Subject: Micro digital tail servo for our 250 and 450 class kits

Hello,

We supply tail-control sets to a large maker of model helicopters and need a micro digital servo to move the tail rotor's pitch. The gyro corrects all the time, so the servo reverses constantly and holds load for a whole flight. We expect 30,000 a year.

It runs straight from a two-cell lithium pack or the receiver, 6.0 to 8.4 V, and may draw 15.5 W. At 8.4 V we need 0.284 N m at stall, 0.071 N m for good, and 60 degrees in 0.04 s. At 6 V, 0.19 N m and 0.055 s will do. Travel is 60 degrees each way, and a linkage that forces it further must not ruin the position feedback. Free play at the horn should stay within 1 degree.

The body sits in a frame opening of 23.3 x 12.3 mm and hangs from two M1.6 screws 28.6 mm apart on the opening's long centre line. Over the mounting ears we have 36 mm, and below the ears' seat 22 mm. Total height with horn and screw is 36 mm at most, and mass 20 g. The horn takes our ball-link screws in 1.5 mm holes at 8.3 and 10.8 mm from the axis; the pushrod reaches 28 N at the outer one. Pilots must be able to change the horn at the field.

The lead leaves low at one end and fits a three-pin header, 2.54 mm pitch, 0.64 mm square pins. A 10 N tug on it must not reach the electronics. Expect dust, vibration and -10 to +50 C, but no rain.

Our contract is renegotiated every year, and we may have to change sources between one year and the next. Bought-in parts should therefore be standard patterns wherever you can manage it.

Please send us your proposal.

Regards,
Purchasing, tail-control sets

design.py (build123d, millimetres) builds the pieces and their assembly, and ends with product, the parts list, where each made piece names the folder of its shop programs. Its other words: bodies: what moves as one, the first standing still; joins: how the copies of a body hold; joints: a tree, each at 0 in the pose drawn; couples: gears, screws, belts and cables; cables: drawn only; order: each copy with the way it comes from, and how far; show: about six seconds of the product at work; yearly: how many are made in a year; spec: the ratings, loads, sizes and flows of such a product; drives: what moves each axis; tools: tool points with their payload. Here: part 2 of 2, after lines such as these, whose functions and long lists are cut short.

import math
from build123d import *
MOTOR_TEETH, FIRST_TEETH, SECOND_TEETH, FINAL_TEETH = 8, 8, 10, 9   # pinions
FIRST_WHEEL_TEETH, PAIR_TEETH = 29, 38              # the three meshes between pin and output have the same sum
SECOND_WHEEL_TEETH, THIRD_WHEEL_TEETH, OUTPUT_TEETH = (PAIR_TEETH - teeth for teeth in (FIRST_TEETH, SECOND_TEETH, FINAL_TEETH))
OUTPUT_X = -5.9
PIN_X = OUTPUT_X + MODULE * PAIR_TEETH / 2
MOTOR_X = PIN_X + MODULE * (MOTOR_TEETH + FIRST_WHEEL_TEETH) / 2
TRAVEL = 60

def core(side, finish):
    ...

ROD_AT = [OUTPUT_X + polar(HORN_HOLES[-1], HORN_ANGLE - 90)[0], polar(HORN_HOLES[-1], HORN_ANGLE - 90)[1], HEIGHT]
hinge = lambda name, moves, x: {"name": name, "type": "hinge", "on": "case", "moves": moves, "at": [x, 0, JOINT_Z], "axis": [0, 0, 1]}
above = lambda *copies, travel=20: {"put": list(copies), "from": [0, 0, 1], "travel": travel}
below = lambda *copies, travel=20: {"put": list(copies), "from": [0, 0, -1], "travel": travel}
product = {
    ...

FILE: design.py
    "bodies": {
        "case": ["Middle case-1"],
        "output": ["Output gear-1", "Shim-1", "Thrust sleeve-1", "Upper inner ring-1", "Lower inner ring-1", "Potentiometer rotor-1", "Horn-1", "Horn screw-1"],
        "third gear": ["Final pinion-1", "Third wheel-1"],
        "second gear": ["Second pinion-1", "Second wheel-1"],
        "first gear": ["Fast pinion-1", "Fast wheel-1"],
        "rotor": ["Motor rotor-1", "Motor pinion-1"],
    },
    # The pad is self-adhesive
    "joins": [
        ["Motor case-1", "Middle case-1", "glue"], ["Insulating pad-1", "Motor case-1", "glue"], ["Potentiometer-1", "Middle case-1", "glue"],
        ["Control board-1", "Motor case-1", "solder"], ["Control board-1", "Potentiometer-1", "solder"],
        ["Gear pin-1", "Top cover-1", "press"], ["Upper outer ring-1", "Top cover-1", "press"], ["Lower outer ring-1", "Middle case-1", "press"],
        ["Motor pinion-1", "Motor rotor-1", "press"], ["Fast wheel-1", "Fast pinion-1", "press"], ["Second wheel-1", "Second pinion-1", "press"],
        ["Third wheel-1", "Final pinion-1", "press"], ["Potentiometer rotor-1", "Output gear-1", "press"], ["Horn-1", "Output gear-1", "press"],
    ],
    # The second gear rides on the output gear's stem; its angle is counted from the case
    "joints": [
        {**hinge("output", "output", OUTPUT_X), "range": [-TRAVEL, TRAVEL]},
        hinge("third gear", "third gear", PIN_X), hinge("second gear", "second gear", OUTPUT_X), hinge("first gear", "first gear", PIN_X), hinge("rotor", "rotor", MOTOR_X),
    ],
    "couples": [
        {"follows": "third gear", "drive": "output", "ratio": -OUTPUT_TEETH / FINAL_TEETH, "between": ["Final pinion-1", "Output gear-1"]},
        {"follows": "second gear", "drive": "third gear", "ratio": -THIRD_WHEEL_TEETH / SECOND_TEETH, "between": ["Second pinion-1", "Third wheel-1"]},
        {"follows": "first gear", "drive": "second gear", "ratio": -SECOND_WHEEL_TEETH / FIRST_TEETH, "between": ["Fast pinion-1", "Second wheel-1"]},
        {"follows": "rotor", "drive": "first gear", "ratio": -FIRST_WHEEL_TEETH / MOTOR_TEETH, "between": ["Motor pinion-1", "Fast wheel-1"]},
    ],
    "drives": [{"joint": "output", "by": ["Motor case-1", "Motor rotor-1"], "rated": 0.071, "peak": 0.284, "speed": 1500, "brake": False}],
    "tools": [{"on": "Horn-1", "at": ROD_AT, "payload_kg": 0.67}],
    # Supply: 6.0 to 8.4 V from the receiver, 1.85 A at stall, by the red and black cores to the plated holes of J1; the white core brings the command pulse.
    # Logic: 3.3 V, 10 mA, from the regulator U2 to the controller U1 and the potentiometer.
    # Motor: from the H-bridge Q3 to Q10 (12 V, 3.4 A; four interlocked gates: it coasts, drives or brakes) to its pins in J2. The controller cuts a long stall, and brakes the motor to a stop before it reverses.
    # Potentiometer: its three legs stand in J3, its wiper goes to the controller's converter.
    # There is no holding brake and no stop button: the drive stops when the supply is taken away.
    "cables": [core(1, "white plastic"), core(0, "#c01c30 plastic"), core(-1, "black plastic")],
    # The servo is built upside down in its top cover, so that each gear finds its axle there.
    # Grease: 0.1 g of synthetic gear grease with PTFE (NLGI 1, -40 to 120 C), on pin, stem, thrust faces and all teeth, as each gear goes in.
    # The potentiometer goes onto the flat in sight, with its rotor and the output at mid travel; its legs then clock board and motor, and are soldered from outside.
    # It is pressed on by its rotor, with the spline's end on an anvil, so that neither its body nor a bearing takes the force.
    # The lead comes with its plug and its strain relief, and is soldered to the board before this goes in; they are listed after it
    "order": [
        {"put": ["Top cover-1"]},
        below("Upper outer ring-1", "Upper inner ring-1"),
        below("Gear pin-1"),
        {"group": "spindle", "steps": [{"put": ["Output gear-1"]}, above("Shim-1")]}, below("@spindle"),
        {"group": "third", "steps": [{"put": ["Third wheel-1"]}, above("Final pinion-1")]}, below("@third"),
        {"group": "second", "steps": [{"put": ["Second wheel-1"]}, above("Second pinion-1")]}, below("@second"),
        below("Thrust sleeve-1"),
        {"group": "first", "steps": [{"put": ["Fast wheel-1"]}, above("Fast pinion-1")]}, below("@first"),
        below("Thrust washer-1"),
        {"group": "middle", "steps": [{"put": ["Middle case-1"]}, above("Lower outer ring-1", "Lower inner ring-1")]}, below("@middle"),
        below("Potentiometer-1", "Potentiometer rotor-1"),
        {"group": "motor", "steps": [{"put": ["Motor case-1", "Motor rotor-1"]}, above("Motor pinion-1"), below("Insulating pad-1"), below("Control board-1")]},
        below("@motor"),
        below("Strain relief-1"),
        below("Bottom cover-1"),
        below(*(f"Case screw-{k}" for k in range(1, 5)), travel=25),
        above("Horn-1"),
        above("Horn screw-1"),
        {"put": ["Plug housing-1", "Contact-1", "Contact-2", "Contact-3"], "from": [-1, 0, 0], "travel": 20},
    ],
    "show": [{"move": {"output": angle}, "seconds": seconds} for angle, seconds in ((TRAVEL, 1.2), (-TRAVEL, 2.0), (20, 1.0), (-12, 0.5), (12, 0.5), (-6, 0.4), (0, 0.4))],
    "spec": {"grams": 17.9, "volts": 8.4, "watts": 15.5,
             "loads": [{"joint": "output", "newton_metres": 0.303}, {"on": "Horn-1", "newtons": 28, "way": [1, 0, 0], "at": ROD_AT}]},
}
